**Kick-off: underfloor insulation spraying robot**

A cooperative of insulation contractors wants to insulate suspended ground floors from below without sending people into the void. It needs a tethered vehicle that drives in, sprays two-part foam on the underside of the floor and shows the operator outside what it is doing. We plan for 40 a year. The cooperative repairs its own equipment with a lathe, a mill and hand tools, and cleans spraying gear daily.

**Access.** Some jobs start at a floor hatch, others at a wall opening 450 mm wide and 270 mm high. Length without hoses: 560 mm at most. Two people lift it in, so 30 kg at most.

**Ground.** Voids are 300 to 1,000 mm high, dark, dusty and often wet. Where height allows, it must pass over a loose brick 65 mm high. It should travel at 0.4 m/s and work up to 20 m from the entrance, dragging an umbilical of 3.5 kg per metre. If it fails, it is pulled out backwards with 500 N.

**Spraying.** At least 4 kg a minute. Aim from level to at least 105° upward, and at least 40° to each side. On a stop, or when air or power is lost, spraying must end and the aim must hold.

**Seeing.** The operator needs a view all round, and a measured record of the void before and after.

**Connections, all given**
- Supply: 48 V, 800 W continuous, 42 A for one second, with Ethernet and two stop channels, through an M23 plug.
- Chemicals: 100 bar in work, 245 bar at most, on 37° flares of 1/2-20 and 9/16-18 UNF.
- Air: 6 bar in work, 9 bar at most, through a 1/4 inch coupler.

Chemicals must stay away from the electrics. Spray parts must come off on site with hand tools.

**Design reasoning**

**What the void asks of the vehicle**

I design for 26 kg, which is 255 N. Twenty metres of umbilical weigh 687 N and drag with about 275 N at a friction of 0.4. That is more than the vehicle's own weight, so long runs will need help whatever motors I fit.

The hardest load on the running gear is recovery. If one wheel snags at the floor and takes all 500 N, the lever to an arm root 148 mm up makes 74 N·m, and half the weight on that arm adds 128 × 0.09 = 12 N·m: 86 in all.

**Low at the wall, high over bricks**

A fixed ride height just low enough for the 270 mm opening would leave at most 2 mm over a brick under the lowest hoses, and nothing under the lintel. So each of the four 170 mm wheels sits on a 110 mm arm that is set by hand to 9, 22 or 35° below level. This moves the body by 46 mm: overall height is 283 or 237 mm, and the belly screws clear the floor by 114 or 68 mm. Powered arms would need four more drives that hold 86 N·m, for a setting made once a job.

Four hardened 3 mm pins on a 22 mm radius lock each arm in its side plate. Sharing equally, each takes 86 / (4 × 0.022) = 980 N. They enter the plate by 3 mm across a 1 mm friction ring, so they bend to 980 × 2.5 / 2.65 = 925 MPa, which soft pins wouldn't survive. With 0.1 mm of play in the holes, two may bear it all, at 1,850 MPa, about the limit of hardened ones. The pressure on the plate is 980 / (3 × 3) = 109 MPa. The plates are 5 mm S355, because such pins would wear holes in aluminium oval.

An M12 × 1 knob keeps each arm on. A screw of 0.8 mm pitch through it jams if the knob tries to turn. A scraper 2.5 mm from the tread strips stones off before they reach the knob.

A level pull of 500 N at the eye, 137 mm up, lifts the front wheels, and would turn the robot over backwards without a support at least 500 × 0.137 / 255 = 0.27 m behind the centre of mass. So both side plates run on to a 20 mm aluminium skid bar across the tail. It lies 215 mm behind the rear axle, and the centre of mass about 70 mm ahead of that axle: 0.285 m in all. At full height the bar is 75 mm up, so that bricks pass under it, and the robot leans back by 20° before it lands. A gun that aims up then reaches about 330 mm, so in lower voids the arms are set low.

**Motors inside the wheels**

If two wheels carry the whole weight at a friction of 0.8, each needs 255 × 0.8 / 2 × 0.085 = 8.7 N·m. A geared motor for this is about 100 mm long. The wheel has 65 mm, so the vehicle would grow to some 470 mm wide and miss the opening. I use a flat 0.25 N·m brushless motor with an 80:1 strain wave set, which gives 14 N·m after losses; the reducer is rated for 22. At 60 rpm the tread runs at π × 0.17 = 0.53 m/s.

The hub turns on two 65 × 85 bearings centred 28 and 56 mm out from the arm's inner face. The tyre's centre plane lies between them at 45 mm, so the flexible cup carries torque only. A wheel that jams at the motor's peak of 40 N·m pushes with 40 / 0.085 = 470 N at the tread, less than the 500 N of recovery.

**A spray head between two cheeks**

On the deck, about 210 mm up, a head with this gun's swing of some 95 mm would reach 400 mm, or 354 mm with the arms raised. It wouldn't enter a 300 mm void. Between the front cheeks, with the tilt axis 169 mm up, the gun stays below the turret's top.

Head, gun and hoses weigh an estimated 3 kg. Even with all of it 75 mm off the axis, tilt needs 3 × 9.81 × 0.075 = 2.2 N·m. A 3 N·m worm gearmotor and a 3:1 belt give 8.5 N·m at 60°/s. A current limit holds the peak to 12 N·m, which pulls the belt with 12 / 0.0382 = 314 N, a light load for the 25 × 37 bearings. The same gearmotor sweeps the gun through 32 and 48 teeth: 4.2 N·m at 120°/s, against 1.7 × 9.81 × 0.046 = 0.8 N·m. Both worms lock themselves, so neither axis needs a brake.

**A gun that shuts by itself**

Two 0.8 mm ports meet in a sliding mix chamber. At 65 m/s they pass 2 × 0.5 × 65 = 65 cm³/s, about 4.5 kg a minute. A 40 mm piston opens the gun: its area less the 12 mm chamber, at 6 bar, gives 686 N. The spring takes 370 N when open and the side seals an estimated 85 N at 100 bar. A double-acting cylinder would be smaller but would stay open when air is lost. This spring shuts with 260 N against an estimated 200 N of drag at 245 bar. But at 6 bar the purge air round the chamber pushes it open with the other 60 N.

The body is 303 stainless, the mix chamber and side seals are hardened 420, and the side blocks are 7075 to save mass on the moving axes.

**Keeping chemicals off the boards**

Hoses through the bay would put screwed joints beside the boards. Instead a 6 × 1 mm stainless pipe runs through each side pod and is silver-soldered to a port in the cheek. From there one free hose loop rises behind the head and crosses to the far side of the gun. Rotary joints for two reactive liquids at 245 bar would be one more thing to clean every day.

Pods, bulkheads, belly tray, deck and side plates close one room on gaskets and sealant. Leads and pipes pass grommets, and a membrane vent lets out the valves' exhaust. Each wheel's lead runs inside its arm to a plug at the root, with slack for drawing the arm off. The head's three leads pass the hollow right trunnion.

**Seeing and measuring**

A stepper and a 4:1 belt turn the camera and a laser scanner by 180° each way. A twisting cable is enough for that, so there is no slip ring. The scanner looks through a window at the back of the turret. LED strips run round both cheeks, and air blows over the main lens to keep foam off.

**Forty a year**

Moulds and dies don't pay at this number. Pods, bulkheads, arms and gun blocks are milled; hubs, housings, trunnions and the skid bar are turned; plates, tray and wheel discs are kept flat, so that they can be laser-cut. Deck, head covers and turret shell are printed in PA12 powder, which allows bosses and curved skins in one piece. Their threads are metal inserts. Motors, reducers, bearings, belts, valves, tyres and electronic modules are bought.

**Building and servicing**

Wheel drives, gun, head and turret are built on the bench. Bulkheads join the pods; the tray with its boards comes from below, then manifold and pipes. The head hangs on its trunnions, the side plates close the pods, the skid bar joins their tails, and the deck goes on with the turret and its drive. Arms and gun come last. On site, two screws release the gun downward; four thumb screws and two M4 screws free the deck.

**Against the brief**

The changes asked for here are still missing from the model, and all of them hold up its release.

- Opening: met with the arms raised, 400 × 237 mm. The height is set by hand with the supply off, so a robot that enters this way works low.
- Length: met, 530 mm, or 549 mm with the arms raised, of 560 mm.
- Mass: met by estimate, 26 kg of 30.
- Voids: 300 mm met, 283 mm high. At 1,000 mm the nozzle is about 775 mm below the boards, and I estimate a throw of 700 mm: to be tested, and probably short at the top. A second mix chamber with a narrower cone must reach those 775 mm, and 775 + 46 = 821 mm for a robot that works low; its mixing has to be tested.
- Brick: partly met. At full height the belly and the skid bar clear it, and the lowest hoses hang an estimated 75 to 80 mm above the floor, to be tested. Beside the tyres the arms are only 43 mm up, so a brick there must be climbed or steered round. When the robot works low, its hoses and the skid bar hang 46 mm lower and catch one, and the bar touches the floor once the front wheels climb more than 29 × 220 / 233 = 27 mm. Will the cooperative accept steering round, or pay for larger tyres on longer, powered arms, if these still keep to the length and the opening?
- Speed: met, 0.53 m/s for 0.4.
- Dragging 20 m: missed without a helper feeding the umbilical. Grip ends at roughly 100 to 200 N, and at full height about 130 N at the eye may lift the front wheels. Wheeled carriers must bring the umbilical's drag below 100 N; their run over rubble has to be tested.
- Recovery with 500 N: still to be tested, and not shown for the arms' pins: closer holes or thicker pins must make them share the load. The skid bar, 0.285 m behind the centre of mass where 0.27 m is needed, catches the robot when a level pull at the eye lifts its front wheels. Once landed, with the eye 90 mm up, it needs only 0.18 m and has about 0.24 m. How the bar slides over rubble is to be tested too.
- Foam rate: 4.5 kg a minute estimated, to be tested.
- Aim: met, 0 to 120° and 45° each way, for 105° and 40°. At the extreme corners the hoses bend tightest; their rating must be confirmed.
- Stop: the worms hold the aim, and at 100 bar the spring's 260 N beat 85 + 60 N. For 245 bar, a lower purge pressure or a stronger spring must be worked out; seal drag is to be tested.
- View: all round by 180° each way, but the turret's lens, fixed at 31° up, sees level ground only with a field over 62° high, which must still be chosen. How much ground it shows beside and behind the robot is to be tested.
- Record: partly missed. The scanner stands 2.5 mm under the turret's roof; 5 mm lower it would see only 6° below level behind its window, and lose the ground within 2.4 m. Here it sees 13° below level, so ground nearer than 256 / tan 13° = 1.1 m is left out. The window must reach further down, but it already ends where the turret's flat back ends: a turret with a longer back that still turns clear of the head has to be worked out. Ground that the deck still hides needs a scan from another stop.
- Supply: not shown. The wheels take 4 × 3.4 × 48 = 653 W and the rest up to 96 + 30 + 10 = 136 W, which leaves 11 W for losses; at their peak the wheel drives may draw 40 of the 42 A. They need a common current limit, not in the model yet.
- Connections: met, with the given flares, coupler and plug. The hoses are rated for 275 bar; the purge regulator's listed 0.5 to 8 bar is the usual way to give an outlet range, so it must be confirmed that its inlet bears 9 bar.
- Chemicals away from the electrics: partly met. No screwed chemical joint lies inside, but the pipes share the sealed room with the boards, so a cracked pipe would leak into it. Each pipe and its soldered joint needs a sealed sleeve that drains outside; its room in the pods has to be worked out.
- Dust and wet: to be tested, once head cover and turret shell get the gaskets they still lack.
- Repair and cleaning with hand tools: met for gun, arms and deck.

design.py (build123d, millimetres) builds the pieces and their assembly, and ends with product, the parts list, where each made piece names the folder of its shop programs. Its other words: bodies: what moves as one, the first standing still; joins: how the copies of a body hold; joints: a tree, each at 0 in the pose drawn; stops: copies that meet at the end of a range; couples: gears, screws, belts and cables; followers: pushed along until they touch; rolls: how it runs on the floor; springs: their two ends; cables: drawn only; order: each copy with the way it comes from, and how far; show: about six seconds of the product at work; along: threaded on before the wire is fixed; pushed: stays until it is moved on; yearly: how many are made in a year; spec: the ratings, loads, sizes and flows of such a product; drives: what moves each axis; tools: tool points with their payload. Part 1 of 5:

FILE: design.py
"""Underfloor insulation spraying robot: four hub-driven wheels on clamped arms, a spray gun on a tilting and sweeping head, a scanner turret.

x is the robot's left, y points back, z up. Sizes in mm and degrees.
"""
import math
from functools import cache

from build123d import *


# ---------------------------------------------------------------- skeleton
TYRE_D, WHEELBASE = 170, 220
ARM_L, ARM_DROP, ARM_LIFT = 110, 35, 26  # length; angle below level at full ride height; how far it can be raised
DRIVE_X = 122  # inner face of the wheel drives
TILT_Y, TILT_Z, TILT, TILT_MAX = -90, 169, 30, 120  # tilt axis; gun's elevation as it stands, and at most
SWEEP_Y, SWEEP_MAX = -8, 45  # sweep axis, ahead of the tilt axis
GUN_Z, STROKE = -52, 4  # nozzle's axis below the tilt axis; trigger stroke
TURRET_Y = 75
RIGHT, LEFT = SIDES = (-1, 1)

# ---------------------------------------------------------------- screws: pitch, clearance hole, heads
PITCH = {3: 0.5, 4: 0.7, 5: 0.8, 6: 1, 8: 1.25}
CLEAR = {3: 3.4, 4: 4.5, 5: 5.5}
CAP_D, BUTTON_D, SUNK_D = {3: 5.5, 4: 7, 5: 8.5}, {3: 5.7, 4: 7.6, 5: 9.5}, {3: 6.72, 4: 8.96, 5: 11.2}
COUNTERBORE = {3: 6.5, 4: 8, 5: 10}
INSERT_D, INSERT_L, RIB_INSERT_D, RIB_INSERT_L = 4, 4, 5, 8  # M3 and M4 heat-set inserts
G18_D, G18_PITCH = 9.73, 0.907  # ISO 228 G1/8
MAGNET_D, MAGNET_H, LEAD_IN = 6, 3, 0.3  # the encoders' two magnets are magnetised across their diameter
N7, K5, H7, G6 = -0.01, 0.005, 0.01, -0.02  # what a bearing's seat and its journal differ from its size: tight, and sliding
OVERRUN = 3  # the hard stops of tilt, sweep and turret lie so far past the controller's limits
PLUG_SEAL, INLET_SEAL, PORT_SEAL = (4.1, 7.2, 1), (8.7, 14, 1), (10.4, 15.9, 2)  # bonded seals for M4, M8 and G1/8

# ---------------------------------------------------------------- wheel drive: z runs outward from the arm's inner face
ARM_T, ARM_CRANK, ARM_HUB_D, ARM_ROOT_D = 8, 6, 84, 60
ARM_RAMP = (32, 60)  # where the inner face cranks in toward the body
COVER_T, COVER_W, COVER_X, COVER_SCREW_X, COVER_SCREW_Y = 1.5, 28, (42, 100), (49, 62), 9
CHANNEL_W, CHANNEL_X, CHANNEL_Z = 8, 13, 2  # the motor cable's way
ROOT_CABLE_R, WHEEL_PLUG_D, SOCKET_HOLE, WHEEL_SOCKET_L, WHEEL_PLUG_L = 18.5, 11, 11.1, 11, 16  # it ends in a socket in the arm's root; the plug rides in a slot of the side plate
STOP_R, STOP_D, STOP_L, STOP_HOLE, STOP_PROUD = 19, 8, 28, 8.1, 4  # the stop pin is set in retaining compound, keys the collar, and stays in its slot with the arm drawn out
INDEX_R, INDEX_PIN, INDEX_PROUD, INDEX_PRESS, INDEX_HOLE, HEIGHTS, ARM_PULL = 22, (3, 10), 4, 0.02, 3.1, 3, 4.5
PILOT_D, ARM_PCD, ARM_SCREWS = 54, 62, 6
ROTOR_BEARING = (8, 16, 5)  # 688
ROTOR_BEARING_Z = (2, 26)
WAVE_WASHER = (11.6, 15.8, 0.8)  # as fitted: the arm's rotor bearing slides in its seat, and this preloads both
STATOR_D, STATOR_BORE, STACK, STACK_Z, WINDING, ROTOR_BORE, AIR_GAP = 50, 35, 8, 13.5, 4, 26, 0.6
FLANGE_Z, SEAL_Z, RING_Z, HUB_Z, WEB_Z, DISC_Z = 12, 20, 13, 21.5, 65, 72
WHEEL_SEAL = (70, 85, 7)
WHEEL_BEARING = (65, 85, 10)  # 6813
WHEEL_BEARING_Z = (23, 51)
SNAP_GROOVE_D, SNAP_T, SNAP_W, SHOULDER_D = 63.4, 1.5, 2.3, 79
WAVE_Z, SPLINE_Z, SPLINE_W, SPLINE_D, SPLINE_PCD, SPLINE_SCREWS = 32.5, 37.1, 6.5, 60, 54, 12  # size 17 strain wave set
CUP_D, CUP_BOSS_D, CUP_BOSS_T, CUP_BORE, CUP_PCD, CUP_SCREWS, WAVE_HUB_D, WHEEL_RATIO = 43, 27.2, 3.6, 11, 19, 6, 18.8, 80
KEY_ANGLES, KEY_Z, ROTOR_FLAT = (15, 105), 34.8, 3.5  # the wave generator's set screws
CLAMP_T, GRIP_T = 5, 0.2  # the ring that clamps the flexspline; the friction shim between flexspline and output cap
# The clamp's spigot, r6, is pressed into the flexspline's H6 bore and alone centres it. The dowel is tight in the flexspline, and clocks clamp, shim and cap with play
CLAMP_PRESS, CLAMP_DOWEL, CLAMP_DOWEL_HOLE = 0.03, (3, 12), 3.1
RIM_D, RING_D, RING_LIP, DISC_D, DISC_T, RIM_PCD, RIM_SCREWS = 101, 108, 5.5, 110, 3, 94, 5
RIM_Z, CAP_PCD, CAP_SPIGOT, CAP_HOLLOW = WEB_Z + GRIP_T, 92, 2, 72  # the output cap closes the hub here
TYRE_Z = (RING_Z + RING_LIP + DISC_Z) / 2
BEAD_D, BEAD_W, BEAD_SQUEEZE = 100, 6, 1  # the beads are stretched over the rim, and squeezed between lip, beadlock ring and disc
TYRE_HALF, CARCASS_HALF, CROWN_R, TREAD_PAIRS = DISC_Z - TYRE_Z + BEAD_SQUEEZE, 31, 81, 10
PIN_D, PIN_HEAD_D, PIN_THREAD, PIN_PITCH, FRICTION_T, FRICTION_BORE = 16, 24, 12, 1, 1, 50
COLLAR_D, COLLAR_T, KNOB_D, KNOB_H, KNOB_BAR, KNOB_RIM, KNOB_POCKET = 44, 6, 40, 18, 14, 2, 8
SCRAPER_GAP, SCRAPER_BACK, KNOB_GAP = 2.5, 10, 0.5  # the collar's scraper stands between tread and knob
PIN_THREAD_L, LOCK_SCREW, LOCK_TRAVEL = 9, (5, 20), 11  # a screw of finer pitch through the knob into the pin locks it
THRUST_WASHER, THRUST_SUNK = (12, 24, 1.5), 1.2  # under the knob

# ---------------------------------------------------------------- chassis
NOSE_R, TAIL_R, TAIL_Y, BELLY_Z = 53, 40, 200, 116
NOSE, TAIL = (TILT_Y, TILT_Z), (TAIL_Y, BELLY_Z + TAIL_R)
SLOPE = 2 * math.degrees(math.atan((NOSE_R - TAIL_R) / (TAIL_Y - TILT_Y)))  # of the deck; the belly is level
BAY_X, POD_W, POD_WALL, POD_RIM, POD_CORNER, PLATE_T = 80, 30, 4, 7, 5.5, 5
PLATE_X = BAY_X + POD_W
SKID, SKID_D, SKID_ROOT_R, SKID_SCREW = (325, 85), 20, 30, (5, 20)  # a bar across the side plates' tails; its place in (y, z)
DRUM_STEPS, DRUM_W, DRUM_RUN_OUT = (2.5, 1.5), 8, 50  # the two inner bands of each cheek are a little smaller
LIGHT_W, LIGHT_T, LIGHT_SUNK, LIGHT_END = 8, 4, 3.5, 172
BOSS_INSET, BOSS_D, BOSS_ANGLES, BOSS_TOP_Y, BOSS_LOW_Y = 8, 9, (140, 220), (-35, 80, 190), (-55, 60, 160)  # side plate's screws
# Bay and pods are one sealed room: deck, tray and side plates lie on gaskets, pods and whip ports on flange sealant, and what leaves it passes a grommet of its own size
GASKET_T, GASKET_GAP, PLATE_GASKET_T, BREATHER_AT = 1.5, 1, 0.5, (48, 136)
BULKHEAD_T, BAY_L, TRAY_T, TRAY_LAP, TRAY_RUN_OUT, TRAY_SCREW_X, TRAY_SPACER = 10, 200, 2, 10, 9, (-60, 20, 60), (4.2, 6)  # the tray lies in rebates of the pods
TRAY_Z = BELLY_Z + TRAY_T + GASKET_GAP
POD_SCREWS = [(-5, 132), (-5, 186), (205, 134), (205, 178)]
POD_DOWELS, POD_DOWEL = [(-5, 146), (205, 156)], (5, 12)  # they line up the two tilt bearings
GROMMET_AT, GROMMET_D, GROMMET_BORE = (145, 150), 25, 19
# A steel pipe takes each chemical through its pod to a port in the cheek, so that only the loop to the gun is hose
PIPE_D, PIPE_BORE, PIPE_R, PIPE_X, PIPE_TAIL_X, PIPE_KNEE_Y, PIPE_HOLE_D, PIPE_GROMMET_BORE, UNION_L, UNION_SOCKET = 6, 4, 12, 95, 98, 180, 18, 4.5, 23, 14.5
WHIP_AT, WHIP_HOLE_D, WHIP_FLANGE, WHIP_BODY, WHIP_SOCKET, WHIP_SCREW = (-22, 132), 15, (20, 17, 4), (10, 11, 20), 5, 13.5
WHIP_D, WHIP_R, WHIP_BORE, WHIP_KNEE, WHIP_REACH, FOOT_BEND, FOOT_LEANS, INLET_LEAN = 6, 52, 3, 8, 18, 70, (1, 5.5), 8  # the whips and their ends; one loop leans behind the other
LOOP_X, LOOP_Z, LOOP_KNEE, LOOP_LEAD = 74, 221, (-30, 116), 44  # a whip's loop as it stands
AIR_D, AIR_HOLE, AIR_HOLE_D, AIR_HOLE_PITCH, FEED_HOLE_D = 4, (-17.5, 151.5), 12, 5, 9
GUIDE_W, GUIDE_Z, GUIDE_T, GUIDE_GAP, GUIDE_SCREW_Z = 16, (120, 214), 1.5, 13, (126, 142)  # keeps the whips' loops upright, out of the head's way
DECK_X, DECK_T, DECK_FRONT, DECK_END_Z = 100, 2.5, -22, 188
DECK_SCREW, DECK_BOSS, DECK_RIB_Y, DECK_RIB_H = (45, 205.5), (10, 0.5), (194, 199), 5  # two screws and a rib press the gasket at the tail
THUMB_X, THUMB_Y, THUMB_D, THUMB_H = 93, (25, 125), 13, 8
PLINTH_D, PLINTH_Z, HOME_R = 130, 219, 45
# A pin under the turret drags a loose ring against the ends of a pocket in the plinth, which stops it just past half a turn each way
TURRET_MAX, TURRET_PIN, TURRET_PIN_R, RING_R, RING_T, RING_SUNK, LUG_R, LUG_W = 180, (4, 8), 26, (30, 35.7), 3, 2, (23.5, 41), 6
MANIFOLD_X, MANIFOLD_L, MANIFOLD_Z = 50, 22, (151, 185)  # the tail's hose manifold
CHEMICAL_X, CHEMICAL_Y, CHEMICAL_Z, AIR_X, AIR_Y, AIR_Z, MANIFOLD_SCREW, FILTER_L = 18, 221, 160.5, -41, 217.5, 176.5, (29, 177), 36
EYE_Z, SOCKET_AT, SOCKET_D = 137, (-48, 136), 20
AIR_BLOCK_Y, AIR_BLOCK_Z, AIR_BLOCK_W, VALVE_W, VALVE_H, VALVE_L, VALVE_SCREW_Y = (40, 80), (142, 156), 24, 10, 20, 60, 9
VALVE_PORT_Y, VALVE_PORT_D, VALVE_GASKET_T, VALVE_GAP, EXPANDER_D = 3.5, 3, 1, 0.8, 4  # supply and exhaust lie on each valve's centre line

# ---------------------------------------------------------------- electrics
BOARD_T, STANDOFF_L, STANDOFF_D, BOARD_INSET = 1.6, 8, 4.2, 4
BOARD_Z = BELLY_Z + STANDOFF_L
CONTROL_BOARD, CONTROL_AT = (116, 66), (-16, 38)
POWER_BOARD, POWER_AT = (148, 52), (0, 165)
SERVO, SERVO_X, SERVO_Y = (34, 56, 12), (-57, -19, 19, 57), 105
COMPUTER, COMPUTER_AT = (78, 52, 18), (-37, 176)
SWITCH, SWITCH_AT = (38, 52, 14), (24, 176)
CONVERTER, CONVERTER_AT = (58, 37, 13), (41, 171)
MODULE_BASE, MODULE_INSET = 2, 4
XT60_PITCH, INLET_ARCH_Z = 7.2, 168
SOCKETS = {"bus": (-60, 65), "sweep motor": (-49, 65), "sweep encoder": (-38, 65), "home": (-26, 65), "stepper": (-5, 65), "control link": (7, 65),
           "tilt encoder": (18, 65), "tilt motor": (29, 65), "24 V": (35, 52), "trigger valve": (-68, 52), "lens valve": (-68, 43), "serial": (-44, 11),  # on the control board
           "tether": (-62, 174), "stop": (-59, 155), "servo 1": (-47, 146), "servo 2": (-33, 146), "servo 3": (33, 146), "servo 4": (47, 146), "12 V converter": (-27, 185),
           "24 V converter": (54, 184), "right light": (-68, 153), "left light": (68, 154), "power link": (68, 166)}  # on the power board

# ---------------------------------------------------------------- tilt and sweep drives
TILT_BEARING = (25, 37, 7)  # 6805
TILT_BELT_X, TILT_FACE, TURRET_FACE, ENCODER_SPACER = 94.5, 10, 7, 8
TILT_LIP, TRUNNION_PILOT, TRUNNION_PILOT_L, TRUNNION_BORE, TRUNNION_PCD, TRUNNION_FLANGE, PULLEY_PILOT = 1, 22, 2, 11.1, 17, 1.5, 10
TRUNNION_CLEAR, TRUNNION_DOWEL, TILT_STOP_T, TILT_STOP_W, TILT_STOP_R, TILT_STOP_PIN = 3.2, (3, 10), 3, 8, 27, (5, 14)
SLEEVE_BORE, LEAD_D, LEAD_SEAL_L, HEAD_LEADS = 10, 2.5, 8, [(2, 0), (-1, -1.7), (-1, 1.7)]  # the head's three leads are sealed in the right trunnion's sleeve
TILT_TEETH, TILT_PITCH, TILT_BELT, TILT_BELT_W, TILT_MOTOR_Z = (48, 16), 5, 80, 9, 162.5
WORM_BOX, WORM_END, WORM_CAN, WORM_SHAFT, WORM_OUT, WORM_HOLES, WORM_THREAD_L = (58, 40, 33), 18, (32, 57), 8, 17, (48, 30), 6
WORM_KEY, WORM_KEY_Z, WORM_KEY_SUNK, WORM_KEYWAY_R = (2, 12), 8.5, 1.2, 5  # DIN 6885
SLIDE_T, SLIDE_FLANGE, SLIDE_Y, SLIDE_SCREW, SLIDE_TRAVEL, SLIDE_BORE = 6, 3, 31, ((-20, 8), 25.5), 3, 29  # the tilt motor's slide tightens the belt
ENCODER, ENCODER_HOLE = (40, 16, 6), 16
MODULE, SWEEP_TEETH, GEAR_Z, GEAR_W, PINION_HUB_D, PINION_HUB_H, BACKLASH = 1.25, (48, 32), -2.5, 8, 16, 5, 0.1
PINION_AT = (40, SWEEP_Y + 30)
LOW_BEARING, TOP_BEARING = (12, 28, 8), (12, 21, 5)  # 6001, 6801
SHIM_T, KEY_W, KEY_SUNK, KEYWAY_R = 1.5, 4, 2.5, 7.8
SPINDLE_FLANGE_D, SPINDLE_PILOT_D, SPINDLE_PCD, SPINDLE_TOP = 37, 18, 27, 15
SWEEP_STOP_R, SWEEP_STOP_PIN, SWEEP_SLOT_W, SWEEP_SLOT_DEPTH = 28, (6, 16), 6.5, 4
BRIDGE_X, BRIDGE_Y, BRIDGE_Z, POST_D = 65.5, (-27, 43.5), (6, 12), 9
POSTS = [(-58, -22), (-55, 30), (58, -22), (61, 39)]  # the last stands clear of the pinion
TIE_MOUNTS, TIE_MOUNT = [(-63, 5), (-53, 5), (57, 3)], (7, 4)  # three screws under the head hold mounts for cable ties
BRIDGE_DOWELS, DOWEL, DOWEL_SUNK = [(s * 48, -22) for s in SIDES], (4, 10), 6
DOWEL_SLOT = (5, 4.02)  # the bridge sits on one dowel by a reamed hole, and on the other by a slot that points at it

# ---------------------------------------------------------------- head and gun: origin on the tilt axis, the gun points along -y
HEAD_X, HEAD_Y, PLATFORM_Z, HEAD_R = 77, (-37, 46), (-12, -6), 4
BULGE_X, BULGE_Y, BULGE_Z, BULGE_R = 42, -57, 20, 12
EAR_T, EAR_Y, EAR_Z = 10, 16, 15
RECESS_Y, RECESS_W, RECESS_DEPTH = (-10, 18), 8, 1  # in the platform's underside, round the first tie mount's screw
SHELL_T, COVER_Z, LID_X, LID_Y, LID_Z, EYE_AT = 2, 31, 62, -30, 48, (30, 41)
LID_R = 6  # the lid's rear edge swings past the hose guide
DOME_AT, DOME_D = (69.5, -26), 9  # a domed boss beside the lid
COVER_SCREWS = [(s * 71, y) for s in SIDES for y in (-30, 27)]
LID_SCREWS = [(s * 54, y) for s in SIDES for y in (-23, -6)]
HOOD_X, HOOD_Y, HOOD_Z, CARRIER_TOP = 38, (-51, 14), (-25, -19), -17
VISOR_X, VISOR_Y = (-43, -28), (HOOD_Y[0], -38)  # a lug on the carrier's right front corner
GUARD_R, GUARD_W, GUARD_TOP, GUARD_BACK, GUARD_LUG, GUARD_LUG_Z, GUARD_SCREW = 53, 9, -13, 14, 10, -33, (34, -42)
GUN_X, GUN_Y, GUN_TOP, GUN_LOW, GUN_FLANGE_T = 10.5, (-50, -4), -34, -63, 10
BLOCK_X, BLOCK_Y, BLOCK_LOW, BLOCK_STEP, BLOCK_NOSE = 36, (-52, -14.5), -74, (-46, -54), (-45, -65)
GROOVE_X, GROOVE_W, GROOVE_L, GROOVE_DEPTH = (25.5, 29, 32.5), 2, 13, 0.8  # in the left block's front
PLUG_X, PLUG_D, SEAL_Y, GALLERY_AT, INLET_Y, LUBE_AT, CAP_SCREW_Z, GREASE_Y, PURGE_Y = 26, 19, -35, (30, -60), -22, (20, -43), -38.5, -40, -28
GUN_SCREW_X, GUN_DOWEL_Y, BLOCK_SCREW_Y, BLOCK_SCREW_Z = 12.5, -27, (-36, -20), -41  # the gun comes off downward by two screws
GUN_RELIEF = 0.3  # the gun seats on its flange alone, under those screws; the carrier's pad stands clear of body and blocks
CHAMBER_D, CHAMBER_FLATS, CHAMBER_Y, CHAMBER_RING_Y, NOSE_D, NOSE_Y, NOZZLE_D, PORT_D, GUIDE_Y = 12, 8, (-43.5, -1), -20, 4, -56.5, 1.8, 0.8, -24
PORT_OFFSET = 0.45  # one port enters above the nozzle's axis and one below, so that the mix swirls and leaves as a cone
AIR_CAP_D, AIR_CAP_AF, AIR_CAP_H, AIR_CAP_THREAD, AIR_CAP_L = 17, 14, 6.5, 14, CHAMBER_Y[0] - GUN_Y[0]  # the chamber's shoulder stops on the cap
AIR_CAP_FLATS = 4  # they stand ahead of the blocks, for a spanner
FILTER_THREAD, FILTER_DEPTH, INLET_THREAD = 12, 16, 8
SEAL_D, SEAL_L, SEAL_BORE, SEAT_X, SEAT_D, BALL_D, SPRING_D, SPRING_WIRE, SPRING_FREE = 4, 11, 1.8, 22.5, 2.5, 3.5, 3.6, 0.5, 6
# The seal's tail centres the block on it. The O-ring stands still in the block, so that pressure loads only the seal's 10 mm2 of wall
SEAL_GLAND, SEAL_ROOM, SEAL_CORD = (6.3, 2.1), 4.2, 1.5
BALL_X = SEAT_X - math.sqrt(BALL_D**2 - SEAT_D**2) / 2
SPRING_L = BALL_X - math.sqrt(BALL_D**2 - (SPRING_D - 2 * SPRING_WIRE) ** 2) / 2 - CHAMBER_FLATS / 2 - SEAL_L
CYLINDER_W, CYLINDER_BORE, CYLINDER_BOLTS, CYLINDER_SUNK, CYLINDER_FLOOR, CYLINDER_SPIGOT, CYLINDER_GLAND = 46, 40, 36, 4, 4, 2, (43.8, 1.15)
CYLINDER_BLOCK, CYLINDER_BOSS = 19, 35  # the square block's length; the round boss behind it holds the spring
PISTON_T, PISTON_HUB, PISTON_GROOVE = 7, (20, 6), (36.6, 2.7)
CLOSER_D, CLOSER_WIRE, CLOSER_COILS, CLOSER_FREE, CLOSER_L = 28, 3.2, 2.5, 33, 23.5  # the shot-peened spring that shuts the gun: 260 N shut, 370 N open
PISTON_Z = CHAMBER_Y[1] - GUN_Y[1]
CYLINDER_L = PISTON_Z + PISTON_T + CLOSER_L + CYLINDER_FLOOR
FLANGE_Y, FLANGE_TOP, FLANGE_LOW = GUN_Y[1] - GUN_FLANGE_T / 2, GUN_Z + CYLINDER_W / 2, GUN_Z - CYLINDER_W / 2

# ---------------------------------------------------------------- turret: origin on its axis, at the floor
TURRET_ROWS = [(220.5, 76, 67, 52), (225, 79.5, 70, 55), (231, 81, 71.5, 56), (238, 79.5, 70, 55), (247, 75, 64.7, 50), (256, 70.5, 59.3, 46),
               (265, 66, 54, 41), (273, 62, 49.2, 37), (281, 58, 44.4, 33)]  # height, half width, half length, corner radius
TURRET_WALL, TURRET_EDGE, INLAY_T, PANEL_X, PANEL_BACK, LENS_Z, LENS_TILT = 3, 4, 1.5, 27, -22, 256, 31
BEZEL_D, BEZEL_H, BEZEL_TUBE, BEZEL_BORE, GLASS_D, GLASS_T, BEZEL_VENTS, CAMERA_DEPTH, CAMERA_W, CAMERA_HOLE = 26, 1.5, 23, 16, 18, 2, 6, 17, 36, 14.5
BEZEL_L, BEZEL_GROOVE_D, BEZEL_GROOVE_Z, GLASS_Z, VENT_D = 12, 20, (-9, -3), -5, 1
WINDOW_X, WINDOW_Y, WINDOW_SLOPE_L, WINDOW_LAP, WINDOW_END, FILM_T = (10, 24), -16, 49, 2.5, 9.5, 0.2
BASE, BASE_R, BASE_Z, SHELL_SCREW_Y = (146, 128), 49, (221, 227), 9
SCANNER_AT, SCANNER_W, BRACKET_X, BRACKET_T, BRACKET_FOOT, SCANNER_HOLE = (21, 256), 39, -12, 2, 22, 15
TURRET_BEARING = (25, 41, 8)  # four-point contact
TURRET_SEAL, MAST_BORE, MAST_PILOT, MAST_PCD, MAST_LOW = (30, 40, 7), 14.1, 17, 24, 166
RIB_X, RIB_Y = (63, 77), (15, 135)  # two ribs under the deck carry the turret's bridge, so that all lifts off with the deck
SPAN_Y, SPAN_Z, SPAN_SCREW_Y, SPAN_TONGUE, RETAINER_D, RETAINER_PCD, RETAINER_T = (40, 110), (184, 194), (50, 100), 23, 58, 50, 2
TURRET_TEETH, TURRET_PITCH, TURRET_BELT, TURRET_BELT_W, TURRET_BELT_Z = (80, 20), 2, 116, 6, 178.5
STEPPER_W, STEPPER_L, STEPPER_HOLES, STEPPER_THREAD_L, STEPPER_Z = 42.3, 20, 31, 4.5, 164  # NEMA 17
STEPPER_WASHER = (3.2, 9, 1)  # DIN 7349: it bridges the slot, and keeps the screw off the floor of the stepper's thread


# ================================================================ places
def sin(degrees):
    return math.sin(math.radians(degrees))


def cos(degrees):
    return math.cos(math.radians(degrees))


def on(at, normal=(0, 0, 1), x=None):
    """A place on a face: z points out of it."""
    return Location(Plane(at, x_dir=x, z_dir=normal))


def circle_of(pcd, count, z, way=1, start=0):
    return [on((pcd / 2 * cos(a), pcd / 2 * sin(a), z), (0, 0, way)) for a in (start + 360 * k / count for k in range(count))]


def flat(points, z, way=1):
    return [on((x, y, z), (0, 0, way)) for x, y in points]


def corners(w, l, at=(0, 0)):
    return [(at[0] + a * w / 2, at[1] + b * l / 2) for a in SIDES for b in SIDES]


def lifted(places, height):
    return [place * Pos(0, 0, height) for place in places]


def side_of(side, x, points):
    """Places at (y, z) on a face that looks out to that side."""
    return [on((side * x, y, z), (side, 0, 0)) for y, z in points]


def top_z(y, inset=0):
    """Height of the pods' sloping top."""
    return TILT_Z + (NOSE_R - inset) / cos(SLOPE) - (y - TILT_Y) * sin(SLOPE) / cos(SLOPE)


def belt_centres(teeth, pitch, belt):
    big, small = (n * pitch / (2 * math.pi) for n in teeth)
    centres = belt * pitch / 3
    for _ in range(20):
        lean = math.asin((big - small) / centres)
        centres = (belt * pitch - big * (math.pi + 2 * lean) - small * (math.pi - 2 * lean)) / (2 * math.cos(lean))
    return centres


def module_holes(size):
    return [(s * (size[0] / 2 - MODULE_INSET), s * (size[1] / 2 - MODULE_INSET)) for s in SIDES]


def board_holes(size):
    return [(k * (size[0] / 2 - BOARD_INSET), side * (size[1] / 2 - BOARD_INSET)) for k in (-1, 0, 1) for side in SIDES]


CORNERS = [(side, axle) for side in SIDES for axle in (-1, 1)]
ROOT_Z = TYRE_D / 2 + ARM_L * sin(ARM_DROP)
ROOTS = [(axle * WHEELBASE / 2 + ARM_L * cos(ARM_DROP), ROOT_Z) for axle in (-1, 1)]
ARMS = [on((side * DRIVE_X, axle * WHEELBASE / 2, TYRE_D / 2), (side, 0, 0), (0, cos(ARM_DROP), sin(ARM_DROP))) for side, axle in CORNERS]
WHEELS = [on(arm.position, (side, 0, 0), (0, -1, 0)) for arm, (side, _) in zip(ARMS, CORNERS)]
PINS = [place for side in SIDES for place in side_of(side, PLATE_X, ROOTS)]
HEAD = Location((0, TILT_Y, TILT_Z), (-TILT, 0, 0))
SWEEP = HEAD * Pos(0, SWEEP_Y, 0)
TURRET = Pos(0, TURRET_Y, 0)
DECK = Location((0, 0, top_z(0)), (-SLOPE, 0, 0))
LENS = on((0, -next(row[2] for row in TURRET_ROWS if row[0] == LENS_Z), LENS_Z), (0, -cos(LENS_TILT), sin(LENS_TILT)), (1, 0, 0))
TILT_CENTRES = belt_centres(TILT_TEETH, TILT_PITCH, TILT_BELT)
TILT_MOTOR_Y = TILT_Y + math.sqrt(TILT_CENTRES**2 - (TILT_Z - TILT_MOTOR_Z) ** 2)
TILT_MOTOR = on((BAY_X, TILT_MOTOR_Y, TILT_MOTOR_Z), (1, 0, 0), (0, -1, 0))
SWEEP_MOTOR = on((*PINION_AT, BRIDGE_Z[1]), (0, 0, -1), (1, 0, 0))
TRUNNION_L = BAY_X + TILT_LIP + TILT_BEARING[2] + TRUNNION_FLANGE - HEAD_X
STEPPER_Y = TURRET_Y + belt_centres(TURRET_TEETH, TURRET_PITCH, TURRET_BELT)
TAIL_FACE = BAY_L + BULKHEAD_T
AIR_BLOCK_X, AIR_BLOCK_MID = -(BAY_X + POD_WALL + AIR_BLOCK_W / 2), (sum(AIR_BLOCK_Y) / 2, sum(AIR_BLOCK_Z) / 2)

ARM_FACE = PLATE_T + FRICTION_T + ARM_CRANK + ARM_T
PIN_END = Pos(0, 0, ARM_FACE + COLLAR_T + PIN_THREAD_L)
ARM_HOLES = circle_of(ARM_PCD, ARM_SCREWS, 0, -1, 30)
ARM_COVER_HOLES = flat([(x, s * COVER_SCREW_Y) for x in COVER_SCREW_X for s in SIDES], ARM_T)
INDEX_ANGLES = [a * 90 + b * HEIGHTS * ARM_LIFT / (HEIGHTS - 1) / 2 for a in SIDES for b in SIDES]
INDEX_SEATS = flat([(ARM_L + INDEX_R * cos(a), INDEX_R * sin(a)) for a in INDEX_ANGLES], -ARM_CRANK, -1)
INDEX_HOLES = [(y + INDEX_R * cos(a), z + INDEX_R * sin(a)) for y, z in ROOTS
               for a in (ARM_DROP + pin - k * ARM_LIFT / (HEIGHTS - 1) for pin in INDEX_ANGLES for k in range(HEIGHTS))]
WHEEL_SOCKET = on((ARM_L - ROOT_CABLE_R, 0, -ARM_CRANK))
SPLINE_HOLES = circle_of(SPLINE_PCD, SPLINE_SCREWS, SPLINE_Z)
CUP_HOLES = circle_of(CUP_PCD, CUP_SCREWS, DISC_Z)
CUP_DOWEL = circle_of(CUP_PCD, 1, WEB_Z, 1, 180 / CUP_SCREWS)[0]
RING_HOLES = circle_of(RIM_PCD, RIM_SCREWS, RING_Z, -1)
DISC_HOLES = circle_of(RIM_PCD, RIM_SCREWS, DISC_Z)
CAP_HOLES = circle_of(CAP_PCD, RIM_SCREWS, DISC_Z, 1, 180 / RIM_SCREWS)
BOSSES = ([(TILT_Y + (NOSE_R - BOSS_INSET) * cos(a), TILT_Z + (NOSE_R - BOSS_INSET) * sin(a)) for a in BOSS_ANGLES]
          + [(y, top_z(y, BOSS_INSET)) for y in BOSS_TOP_Y] + [(y, BELLY_Z + BOSS_INSET) for y in BOSS_LOW_Y])
SPAN_HOLES = flat([(side * sum(RIB_X) / 2, y) for side in SIDES for y in SPAN_SCREW_Y], SPAN_Z[1], -1)
THUMB_HOLES = [DECK * Pos(side * THUMB_X, y, 0) for side in SIDES for y in THUMB_Y]
DECK_HOLES = [DECK * Pos(side * DECK_SCREW[0], DECK_SCREW[1], 0) for side in SIDES]
POD_DOWEL_HOLES = {side: side_of(side, BAY_X, POD_DOWELS) for side in SIDES}
GUIDE_HOLES = [on((0, -BULKHEAD_T, z), (0, -1, 0)) for z in GUIDE_SCREW_Z]
TILT_STOP_SWING = TILT_MAX / 2 + OVERRUN + math.degrees(math.asin((TILT_STOP_W + TILT_STOP_PIN[0]) / 2 / TILT_STOP_R))
TILT_STOPS = [(TILT_Y + TILT_STOP_R * cos(TILT_STOP_SWING), TILT_Z + s * TILT_STOP_R * sin(TILT_STOP_SWING)) for s in SIDES]
CHEEK_HOLES = [on((side * (BAY_X + POD_W / 2), TILT_Y - NOSE_R, TILT_Z), (0, -1, 0)) for side in SIDES]
TRAY_END_HOLES = flat([(x, y) for y in (-BULKHEAD_T / 2, BAY_L + BULKHEAD_T / 2) for x in TRAY_SCREW_X], TRAY_Z, -1)
TRAY_SIDE_HOLES = {side: flat([(side * (BAY_X + TRAY_LAP / 2), y) for y in BOSS_LOW_Y[1:]], TRAY_Z, -1) for side in SIDES}
TRAY_HOLES = TRAY_END_HOLES + TRAY_SIDE_HOLES[RIGHT] + TRAY_SIDE_HOLES[LEFT]
WORM_SCREWS = flat(corners(*WORM_HOLES, (WORM_END - WORM_BOX[0] / 2, 0)), 0)
SLIDE_HOLES = flat([(x, s * SLIDE_SCREW[1]) for x in SLIDE_SCREW[0] for s in SIDES], SLIDE_T)
ENCODER_HOLES = flat([(s * ENCODER_HOLE, 0) for s in SIDES], 0)
TILT_ENCODER = on((PLATE_X, *NOSE), (-1, 0, 0), (0, 1, 0))
SERVOS = [Pos(x, SERVO_Y, BOARD_Z) for x in SERVO_X]
BOARDS = [(Pos(*CONTROL_AT, BOARD_Z), CONTROL_BOARD), (Pos(*POWER_AT, BOARD_Z), POWER_BOARD)]
BOARD_HOLES = [place * hole for place, size in BOARDS for hole in flat(board_holes(size), 0)]
SERVO_HOLES = [place * hole for place in SERVOS for hole in flat(module_holes(SERVO), 0)]
FRONT_MODULES = [(on((x, 0, z), (0, 1, 0), (1, 0, 0)), size) for (x, z), size in ((COMPUTER_AT, COMPUTER), (SWITCH_AT, SWITCH))]
CONVERTERS = [on((side * CONVERTER_AT[0], BAY_L, CONVERTER_AT[1]), (0, -1, 0), (1, 0, 0)) for side in SIDES]
FRONT_MODULE_HOLES = [place * hole for place, size in FRONT_MODULES for hole in flat(module_holes(size), 0)]
CONVERTER_HOLES = [place * hole for place in CONVERTERS for hole in flat(module_holes(CONVERTER), 0)]
PIPE_HOLE = (CHEMICAL_Y, CHEMICAL_Z)
PIPE_CORNERS = {side: [(side * (MANIFOLD_X + PORT_SEAL[2] + UNION_L - UNION_SOCKET), *PIPE_HOLE), (side * PIPE_TAIL_X, *PIPE_HOLE), (side * PIPE_X, PIPE_KNEE_Y, WHIP_AT[1]),
                       (side * PIPE_X, WHIP_AT[0] + WHIP_BODY[0] - WHIP_SOCKET, WHIP_AT[1])] for side in SIDES}
WHIP_PORTS = [on((side * BAY_X, *WHIP_AT), (side, 0, 0), (0, 1, 0)) for side in SIDES]
WHIP_SCREW_HOLE = Pos(-WHIP_SCREW, 0, POD_WALL + WHIP_FLANGE[2])
WHIP_FEET = [on((side * (BAY_X - INLET_SEAL[2]), *WHIP_AT), (-side, 0, 0), (0, sin(lean), cos(lean))) for side, lean in zip(SIDES, FOOT_LEANS)]
MANIFOLD_HOLES = [on((side * MANIFOLD_SCREW[0], TAIL_FACE, MANIFOLD_SCREW[1]), (0, 1, 0)) for side in SIDES]
CHEMICAL_INLETS = [on((side * CHEMICAL_X, TAIL_FACE + MANIFOLD_L, CHEMICAL_Z), (0, 1, 0), (0, 0, 1)) for side in SIDES]
CHEMICAL_OUTLETS = [on((side * MANIFOLD_X, CHEMICAL_Y, CHEMICAL_Z), (side, 0, 0), (0, 0, 1)) for side in SIDES]
BALL_VALVE_SEATS, UNION_SEATS = lifted(CHEMICAL_INLETS, PORT_SEAL[2]), lifted(CHEMICAL_OUTLETS, PORT_SEAL[2])
AIR_INLET, AIR_OUTLET = on((AIR_X, TAIL_FACE + MANIFOLD_L, AIR_Z), (0, 1, 0), (1, 0, 0)), on((-MANIFOLD_X, AIR_Y, AIR_Z), (-1, 0, 0), (0, 1, 0))
EYE, SOCKET = on((0, TAIL_FACE, EYE_Z), (0, 1, 0), (1, 0, 0)), on((SOCKET_AT[0], TAIL_FACE, SOCKET_AT[1]), (0, 1, 0), (1, 0, 0))
BREATHER = on((BREATHER_AT[0], TAIL_FACE, BREATHER_AT[1]), (0, 1, 0), (1, 0, 0))
AIR_BLOCK_HOLES = side_of(LEFT, -BAY_X - POD_WALL, [(y, AIR_BLOCK_MID[1]) for y in (AIR_BLOCK_Y[0] + 5, AIR_BLOCK_Y[1] - 5)])
AIR_BLOCK_ENDS = [on((AIR_BLOCK_X, y, AIR_BLOCK_MID[1]), (0, way, 0), (1, 0, 0)) for y, way in zip(AIR_BLOCK_Y, SIDES)]
VALVES = [Pos(AIR_BLOCK_X + s * (VALVE_W + 1) / 2, AIR_BLOCK_MID[0], AIR_BLOCK_Z[1]) for s in SIDES]
VALVE_HOLES = [place * Pos(0, s * VALVE_SCREW_Y, 0) for place in VALVES for s in SIDES]
VALVE_FEEDS, VALVE_EXHAUSTS = ([place * Pos(0, s * VALVE_PORT_Y, 0) for place in VALVES] for s in SIDES)
CROSS_GALLERY = on((AIR_BLOCK_X - AIR_BLOCK_W / 2, AIR_BLOCK_MID[0] - VALVE_PORT_Y, AIR_BLOCK_MID[1]), (-1, 0, 0))
TRUNNION_HOLES = circle_of(TRUNNION_PCD, 4, 0, 1, 45)
TRUNNION_KEY = Pos(TRUNNION_PCD / 2, 0, -TRUNNION_PILOT_L)
EARS = [on((side * HEAD_X, 0, 0), (side, 0, 0), (0, 1, 0)) for side in SIDES]
TRUNNIONS = [HEAD * ear for ear in EARS]
TIE_HOLES = flat(TIE_MOUNTS[:1], PLATFORM_Z[0] + RECESS_DEPTH, -1) + flat(TIE_MOUNTS[1:], PLATFORM_Z[0], -1)
SWEEP_STOP = on((0, SWEEP_Y - SWEEP_STOP_R, PLATFORM_Z[1]))
SWEEP_SLOT = SWEEP_MAX + OVERRUN - math.degrees((SWEEP_SLOT_W - SWEEP_STOP_PIN[0]) / 2 / SWEEP_STOP_R)
SPINDLE_HOLES = circle_of(SPINDLE_PCD, 4, CARRIER_TOP, 1, 45)
GUARD_HOLES = flat([(s * GUARD_SCREW[0], GUARD_SCREW[1]) for s in SIDES], HOOD_Z[0], -1)
GUARD_FRONT = on((0, SWEEP_Y - GUARD_R + GUARD_W / 2, HOOD_Z[1]), (0, 0, -1))
GUARD_SEATS = lifted(GUARD_HOLES, HOOD_Z[0] - HOOD_Z[1]) + [GUARD_FRONT]
GUN_HOLES, GUN_DOWEL = flat([(s * GUN_SCREW_X, FLANGE_Y) for s in SIDES], FLANGE_LOW, -1), on((0, GUN_DOWEL_Y, GUN_TOP), (0, 0, -1))
BLOCK_HOLES = {side: side_of(side, BLOCK_X, [(y, BLOCK_SCREW_Z) for y in BLOCK_SCREW_Y]) for side in SIDES}
FILTERS = [on((side * PLUG_X, SEAL_Y, BLOCK_LOW), (0, 0, -1)) for side in SIDES]
GALLERIES = [on((side * GALLERY_AT[0], BLOCK_Y[0], GALLERY_AT[1]), (0, -1, 0)) for side in SIDES]
LUBE_PORTS = [on((side * LUBE_AT[0], BLOCK_STEP[0], LUBE_AT[1]), (0, -1, 0)) for side in SIDES]
INLETS = [on((side * BLOCK_X, INLET_Y, GALLERY_AT[1]), (side, 0, 0), (0, cos(INLET_LEAN), sin(INLET_LEAN))) for side in SIDES]
SWIVELS, GALLERY_FLOORS = lifted(INLETS, INLET_SEAL[2]), lifted(GALLERIES, -PLUG_SEAL[2] - 2.2)
SEALS = [on((side * CHAMBER_FLATS / 2, SEAL_Y, GUN_Z), (side, 0, 0)) for side in SIDES]
MUZZLE, BREECH = on((0, GUN_Y[0], GUN_Z), (0, -1, 0), (1, 0, 0)), on((0, GUN_Y[1], GUN_Z), (0, 1, 0), (-1, 0, 0))
CAP_SCREW, GREASE, PURGE = on((0, GUN_Y[0], CAP_SCREW_Z), (0, -1, 0)), on((0, GREASE_Y, GUN_LOW), (0, 0, -1)), on((0, PURGE_Y, GUN_LOW), (0, 0, -1), (cos(35), sin(35), 0))
CYLINDER_HOLES = [BREECH * hole for hole in flat(corners(CYLINDER_BOLTS, CYLINDER_BOLTS), 0)]
TRIGGER_PORT = on((0, FLANGE_Y, FLANGE_LOW), (0, 0, -1), (cos(35), sin(35), 0))
MAST_HOLES = circle_of(MAST_PCD, 4, BASE_Z[1], 1, 45)
RETAINER_HOLES = circle_of(RETAINER_PCD, 4, SPAN_Z[1], 1, 45)
STEPPER_SCREWS = flat(corners(STEPPER_HOLES, STEPPER_HOLES, (0, STEPPER_Y)), SPAN_Z[1])
SHELL_HOLES = [place for side in SIDES for place in side_of(side, BASE[0] / 2, [(s * SHELL_SCREW_Y, sum(BASE_Z) / 2) for s in SIDES])]
CAMERA_HOLES = [LENS * place for place in flat([(s * CAMERA_HOLE, 0) for s in SIDES], -CAMERA_DEPTH, -1)]
LENS_AIR = LENS * on((CAMERA_W / 2 + 1, 0, BEZEL_GROOVE_Z[0] + 2), (1, 0, 0))
VENT_ANGLES = [360 * k / BEZEL_VENTS for k in range(BEZEL_VENTS)]
TURRET_TOP, WINDOW_BEND = TURRET_ROWS[-1], 90 - LENS_TILT
WINDOW_ROOF = on((sum(WINDOW_X) / 2, TURRET_TOP[2], TURRET_TOP[0]))
WINDOW_FLANK = WINDOW_ROOF * Rot(-WINDOW_BEND, 0, 0)
WINDOW_HOLES = [WINDOW_ROOF * Pos(0, WINDOW_Y - TURRET_TOP[2] + WINDOW_END / 2, 0), WINDOW_FLANK * Pos(0, WINDOW_SLOPE_L - WINDOW_END / 2, 0)]
TURRET_STOP = on((0, TURRET_PIN_R, BASE_Z[0]), (0, 0, -1))
RING_SWING = round(TURRET_MAX + OVERRUN - 180 + math.degrees(math.asin((LUG_W + TURRET_PIN[0]) / 2 / TURRET_PIN_R)))
BRACKET_HOLES = flat([(BRACKET_X - BRACKET_FOOT + 6, SCANNER_AT[0] + s * 10) for s in SIDES], BASE_Z[1])
SCANNER = on((BRACKET_X, *SCANNER_AT), (1, 0, 0), (0, 1, 0))
SCANNER_HOLES = [SCANNER * place for place in flat([(s * SCANNER_HOLE, 8) for s in SIDES], -BRACKET_T, -1)]


# ================================================================ features and outlines that many pieces share
LOW, HIGH = (Align.CENTER, Align.CENTER, Align.MIN), (Align.CENTER, Align.CENTER, Align.MAX)


def drill(places, d, depth):
    with Locations(*places):
        Cylinder(d / 2, depth, align=HIGH, mode=Mode.SUBTRACT)


def tap(places, d, depth, pitch=None):
    """A blind thread, drilled three pitches deeper."""
    pitch = pitch or PITCH[d]
    drill(places, round(d - pitch, 1), depth + 3 * pitch)
    drill(places, d, depth)


def countersink(places, d, depth):
    drill(places, CLEAR[d], depth)
    with Locations(*places):
        Cone(d / 2, SUNK_D[d] / 2, (SUNK_D[d] - d) / 2, align=HIGH, mode=Mode.SUBTRACT)


def counterbore(places, d, depth, head):
    drill(places, CLEAR[d], depth)
    drill(places, COUNTERBORE[d], head)


def seat(places, d, depth):
    """A bore for a bearing or a pilot, with its lead-in."""
    drill(places, d, depth)
    with Locations(*places):
        Cone(d / 2, d / 2 + LEAD_IN, LEAD_IN, align=HIGH, mode=Mode.SUBTRACT)


def stud(places, d, height):
    with Locations(*places):
        Cylinder(d / 2, height, align=LOW)


def block(xs, ys, zs, mode=Mode.ADD):
    with Locations((sum(xs) / 2, sum(ys) / 2, sum(zs) / 2)):
        Box(*(abs(b - a) for a, b in (xs, ys, zs)), mode=mode)

def pad(xs, ys, z=0, radius=0):
    """A rectangle between these x and y, at height z."""
    with BuildSketch(Plane.XY.offset(z)) as sketch:
        with Locations((sum(xs) / 2, sum(ys) / 2)):
            Rectangle(abs(xs[1] - xs[0]), abs(ys[1] - ys[0]))
        if radius:
            fillet(sketch.vertices(), radius)
    return sketch.sketch


def turned(start, outside, inside=(), edge=0.4):
    """Half the section of a round piece along z from start: steps of (diameter, end), with the outer corners chamfered."""
    def line(steps):
        ends = [start] + [end for _, end in steps]
        return [point for (d, end), begin in zip(steps, ends) for point in ((d / 2, begin), (d / 2, end))]

    points, cut = [Vector(p) for p in line(outside) + line(inside or [(0, outside[-1][1])])[::-1]], []
    for before, corner, after in zip(points[-1:] + points, points, points[1:] + points[:1]):
        a, b = before - corner, after - corner
        if edge and corner.X > 0 and b.cross(a).Z > 0 and min(a.length, b.length) >= 3 * edge:
            cut += [corner + a.normalized() * edge, corner + b.normalized() * edge]
        else:
            cut.append(corner)
    with BuildSketch(Plane.XZ) as section:
        Polygon(*cut, align=None)
    return section.sketch


def hull(a, ra, b, rb):
    """Two circles and the tangents between them."""
    a, b = Vector(a), Vector(b)
    way = (b - a).normalized()
    spread = math.degrees(math.acos((ra - rb) / (b - a).length))
    up, down = way.rotate(Axis.Z, spread), way.rotate(Axis.Z, -spread)
    with BuildSketch() as sketch:
        with BuildLine():
            ThreePointArc(a + up * ra, a - way * ra, a + down * ra)
            Line(a + down * ra, b + down * rb)
            ThreePointArc(b + down * rb, b + way * rb, b + up * rb)
            Line(b + up * rb, a + up * ra)
        make_face()
    return sketch.sketch


def flank(more=0):
    """The body's outline in (y, z), grown by more."""
    return hull(NOSE, NOSE_R + more, TAIL, TAIL_R + more)


def across(x):
    """The plane at x, in which a sketch's coordinates are (y, z)."""
    return Plane.YZ.offset(x)


def gear_outline(teeth, z):
    """Involute spur teeth of 20 degrees."""
    pitch_r = MODULE * teeth / 2
    base, root, tip = pitch_r * cos(20), pitch_r - 1.25 * MODULE, pitch_r + MODULE
    involute = lambda r: math.degrees(math.tan(t := math.acos(min(base / r, 1))) - t)
    half = lambda r: 90 / teeth - math.degrees(BACKLASH / 2 / pitch_r) + involute(pitch_r) - involute(r)
    polar = lambda r, a: (r * cos(a), r * sin(a))
    radii = (root, pitch_r, tip)
    with BuildSketch(Plane.XY.offset(z)) as sketch:
        with BuildLine():
            for k in range(teeth):
                a = 360 * k / teeth
                ThreePointArc(*[polar(r, a - half(r)) for r in radii])
                Line(polar(tip, a - half(tip)), polar(tip, a + half(tip)))
                ThreePointArc(*[polar(r, a + half(r)) for r in radii[::-1]])
                Line(polar(root, a + half(root)), polar(root, a + 360 / teeth - half(root)))
        make_face()
    return sketch.sketch


# ================================================================ wheel drives
def make_arm():
    with BuildPart() as arm:
        with BuildSketch(Plane.XY.offset(-ARM_CRANK)):
            add(hull((0, 0), ARM_HUB_D / 2, (ARM_L, 0), ARM_ROOT_D / 2))
        extrude(amount=ARM_CRANK + ARM_T)
        with BuildSketch(Plane.XZ):
            Polygon((-ARM_HUB_D, 0), (-ARM_HUB_D, -ARM_CRANK), (ARM_RAMP[1], -ARM_CRANK), (ARM_RAMP[0], 0), align=None)
        extrude(amount=ARM_HUB_D, both=True, mode=Mode.SUBTRACT)
        face = [Pos(0, 0, ARM_T)]
        seat(face, PILOT_D, COVER_T)
        seat(lifted(face, -COVER_T), ROTOR_BEARING[1] + H7, ARM_T - COVER_T - ROTOR_BEARING_Z[0] + WAVE_WASHER[2])
        extrude(pad(COVER_X, (-COVER_W / 2, COVER_W / 2), ARM_T, 4), amount=-COVER_T, mode=Mode.SUBTRACT)
        end = ARM_L - ROOT_CABLE_R + CHANNEL_W / 2
        with BuildSketch(Plane.XY.offset(CHANNEL_Z)):
            with Locations(((CHANNEL_X + end) / 2, 0)):
                SlotOverall(end - CHANNEL_X, CHANNEL_W)
        extrude(amount=ARM_T - CHANNEL_Z, mode=Mode.SUBTRACT)
        for x, d in ((ARM_L, PIN_D), (ARM_L - ROOT_CABLE_R, SOCKET_HOLE), (ARM_L + STOP_R, STOP_HOLE)):
            drill([Pos(x, 0, ARM_T)], d, ARM_T + ARM_CRANK)
        drill(INDEX_SEATS, INDEX_PIN[0] - INDEX_PRESS, INDEX_PIN[1] - INDEX_PROUD + 1)
        countersink(ARM_HOLES, 4, ARM_T)
        tap(lifted(ARM_COVER_HOLES, -COVER_T), 3, 5.5)
    return arm.part


def make_arm_cover():
    """Bedded in silicone over the cable's way."""
    with BuildPart() as cover:
        extrude(pad((COVER_X[0] + 0.2, COVER_X[1] - 0.2), (0.2 - COVER_W / 2, COVER_W / 2 - 0.2), ARM_T, 4), amount=-COVER_T)
        drill(ARM_COVER_HOLES, CLEAR[3], COVER_T)
    return cover.part


def make_drive_housing():
    """The wheel bearings are tight in the hub, which turns, and slide on here."""
    groove = WHEEL_BEARING_Z[1] + WHEEL_BEARING[2]
    floor = ROTOR_BEARING_Z[1] + ROTOR_BEARING[2]
    outside = [(PILOT_D - 0.04, ARM_T), (ARM_HUB_D, FLANGE_Z), (WHEEL_SEAL[0], WHEEL_BEARING_Z[0]), (WHEEL_BEARING[0] + G6, groove),
               (SNAP_GROOVE_D, groove + SNAP_T + 0.1), (WHEEL_BEARING[0] + G6, WEB_Z - 1)]
    inside = [(STATOR_D + 0.05, STACK_Z + STACK), (STATOR_D - 2, STACK_Z + STACK + WINDING + 1), (ROTOR_BEARING[1] + N7, floor), (ROTOR_BEARING[1] - 2.5, floor + 1),
              (CUP_D + 3, SPLINE_Z), (SPLINE_D, SPLINE_Z + SPLINE_W), (SPLINE_D + 0.6, WEB_Z - 1)]
    with BuildPart() as housing:
        revolve(turned(ARM_T - COVER_T + 0.1, outside, inside, 0.3), Axis.Z)
        tap(lifted(ARM_HOLES, -ARM_T), 4, 9.5)
        tap(SPLINE_HOLES, 3, 6.5)
        drill([on((SPLINE_D * cos(a), SPLINE_D * sin(a), KEY_Z), (cos(a), sin(a), 0)) for a in KEY_ANGLES], 2.5, SPLINE_D - CUP_D / 2)  # for the hexagon key
    return housing.part


def make_rotor_shaft():
    journal, shoulder, end = ROTOR_BEARING[0] + K5, ROTOR_BEARING[0] + 2.5, SPLINE_Z + SPLINE_W - 0.2
    steps = [(journal, ROTOR_BEARING_Z[0] + ROTOR_BEARING[2]), (shoulder, STACK_Z - 4), (ROTOR_BORE + 3, STACK_Z - 2), (ROTOR_BORE - 0.04, STACK_Z + STACK + 2),
             (shoulder, ROTOR_BEARING_Z[1]), (journal, end)]
    with BuildPart() as shaft:
        revolve(turned(ROTOR_BEARING_Z[0], steps, edge=0.3), Axis.Z)
        tap([Pos(0, 0, end)], 4, 7)
        block((ROTOR_FLAT, journal), (-journal, journal), (WAVE_Z, end), Mode.SUBTRACT)
        block((-journal, journal), (ROTOR_FLAT, journal), (WAVE_Z, end), Mode.SUBTRACT)
    return shaft.part


def make_output_clamp():
    """The nut of the six output screws, pressed into the flexspline on the bench. A screw in its centre thread is the handle by which the two are meshed and held."""
    face, end = WEB_Z - CUP_BOSS_T, DISC_Z - 0.5
    with BuildPart() as clamp:
        revolve(turned(face - CLAMP_T, [(CUP_BOSS_D, face), (CUP_BORE + CLAMP_PRESS, WEB_Z), (CUP_BORE - 0.03, end)]), Axis.Z)
        drill(lifted(CUP_HOLES, face - DISC_Z), 3, CLAMP_T)
        drill(lifted([CUP_DOWEL], -CUP_BOSS_T), CLAMP_DOWEL_HOLE, CLAMP_T)
        tap([Pos(0, 0, end)], 4, 7)
    return clamp.part


def make_wheel_hub():
    """The rim: open at both ends, so that the flexspline is meshed by hand, in view, once the hub is on."""
    inside = [(WHEEL_BEARING[1] + N7, WHEEL_BEARING_Z[1] + WHEEL_BEARING[2]), (SHOULDER_D, RIM_Z)]
    with BuildPart() as hub:
        revolve(turned(HUB_Z, [(RIM_D, RIM_Z)], inside, 0.5), Axis.Z)
        tap(lifted(RING_HOLES, RING_Z - HUB_Z), 3, 8.5)
        tap(lifted(CAP_HOLES, RIM_Z - DISC_Z), 3, 10)
    return hub.part


def make_output_cap():
    """Joins flexspline and hub, on flange sealant. Screws run into the disc's threads jack it off."""
    with BuildPart() as cap:
        revolve(turned(RIM_Z - CAP_SPIGOT, [(SHOULDER_D - 0.04, RIM_Z), (RIM_D, DISC_Z)], [(CAP_HOLLOW, RIM_Z), (CUP_BORE, DISC_Z)]), Axis.Z)
        countersink(CUP_HOLES + CAP_HOLES, 3, DISC_Z - RIM_Z)
        drill(DISC_HOLES, 3, DISC_Z - RIM_Z)
        drill([CUP_DOWEL * Rot(180, 0, 0)], CLAMP_DOWEL_HOLE, CLAMP_DOWEL[1] - CLAMP_T - CUP_BOSS_T + 0.8)
    return cap.part


def make_friction_shim():
    with BuildPart() as shim:
        revolve(turned(WEB_Z, [(CUP_BOSS_D, WEB_Z + GRIP_T)], [(CUP_BORE + 0.2, WEB_Z + GRIP_T)], 0), Axis.Z)
        drill(CUP_HOLES, 3.5, DISC_Z - WEB_Z)
        drill(lifted([CUP_DOWEL], GRIP_T), CLAMP_DOWEL[0] + 0.2, GRIP_T)
    return shim.part


def make_bead_ring():
    outside = [(RING_D, RING_Z + RING_LIP), (RIM_D, HUB_Z), (WHEEL_BEARING[1] - 0.08, WHEEL_BEARING_Z[0])]
    with BuildPart() as ring:
        revolve(turned(RING_Z, outside, [(WHEEL_SEAL[1], SEAL_Z), (SHOULDER_D, WHEEL_BEARING_Z[0])]), Axis.Z)
        countersink(RING_HOLES, 3, HUB_Z - RING_Z)
    return ring.part


def make_bearing_spacer():
    with BuildPart() as spacer:
        revolve(turned(WHEEL_BEARING_Z[0] + WHEEL_BEARING[2], [(WHEEL_BEARING[1] - 0.2, WHEEL_BEARING_Z[1])], [(SHOULDER_D, WHEEL_BEARING_Z[1])]), Axis.Z)
    return spacer.part


def make_wheel_disc():
    with BuildPart() as disc:
        stud([Pos(0, 0, DISC_Z)], DISC_D, DISC_T)
        countersink(lifted(DISC_HOLES, DISC_T), 3, DISC_T)
    return disc.part


def make_root_pin():
    """z runs outward from the side plate's inner face."""
    collar = ARM_FACE + COLLAR_T
    steps = [(PIN_HEAD_D, 0), (PIN_D + 0.04, PLATE_T), (PIN_D - 0.05, collar - 2), (PIN_THREAD - 1.6, collar), (PIN_THREAD, collar + PIN_THREAD_L)]
    with BuildPart() as pin:
        revolve(turned(-3, steps, edge=0.5), Axis.Z)
        tap([PIN_END], LOCK_SCREW[0], LOCK_TRAVEL + 1)
    return pin.part


def make_friction_ring():
    """Seals the slots and holes at the arm's root, and takes up the index pins' play."""
    with BuildPart() as ring:
        revolve(turned(PLATE_T, [(ARM_ROOT_D, PLATE_T + FRICTION_T)], [(FRICTION_BORE, PLATE_T + FRICTION_T)], 0), Axis.Z)
    return ring.part


def make_root_collar():
    """The wheel lies toward -x. The scraper follows the tread and meets it square at both ends, so that stones are stripped off before they reach the knob."""
    r, top = COLLAR_D / 2, [Pos(0, 0, COLLAR_T)]
    with BuildPart() as collar:
        with BuildSketch():
            Circle(r)
            add(pad((-COLLAR_D, 0), (-r, r)))
            with Locations((r, 0)):  # for the stop pin
                SlotCenterToCenter(2 * (r - STOP_R), STOP_D + 0.2, mode=Mode.SUBTRACT)
        extrude(amount=COLLAR_T)
        with BuildSketch(Plane.XY.offset(COLLAR_T)):
            add(pad((-COLLAR_D, -SCRAPER_BACK), (-r, r)))
            Circle(KNOB_D / 2 + KNOB_GAP, mode=Mode.SUBTRACT)
        extrude(amount=KNOB_H)
        drill([Pos(-ARM_L, 0, COLLAR_T + KNOB_H)], TYRE_D + 2 * SCRAPER_GAP, COLLAR_T + KNOB_H)
        drill(top, THRUST_WASHER[1] + 0.2, THRUST_SUNK)
        drill(top, PIN_D + 0.2, COLLAR_T)
    return collar.part
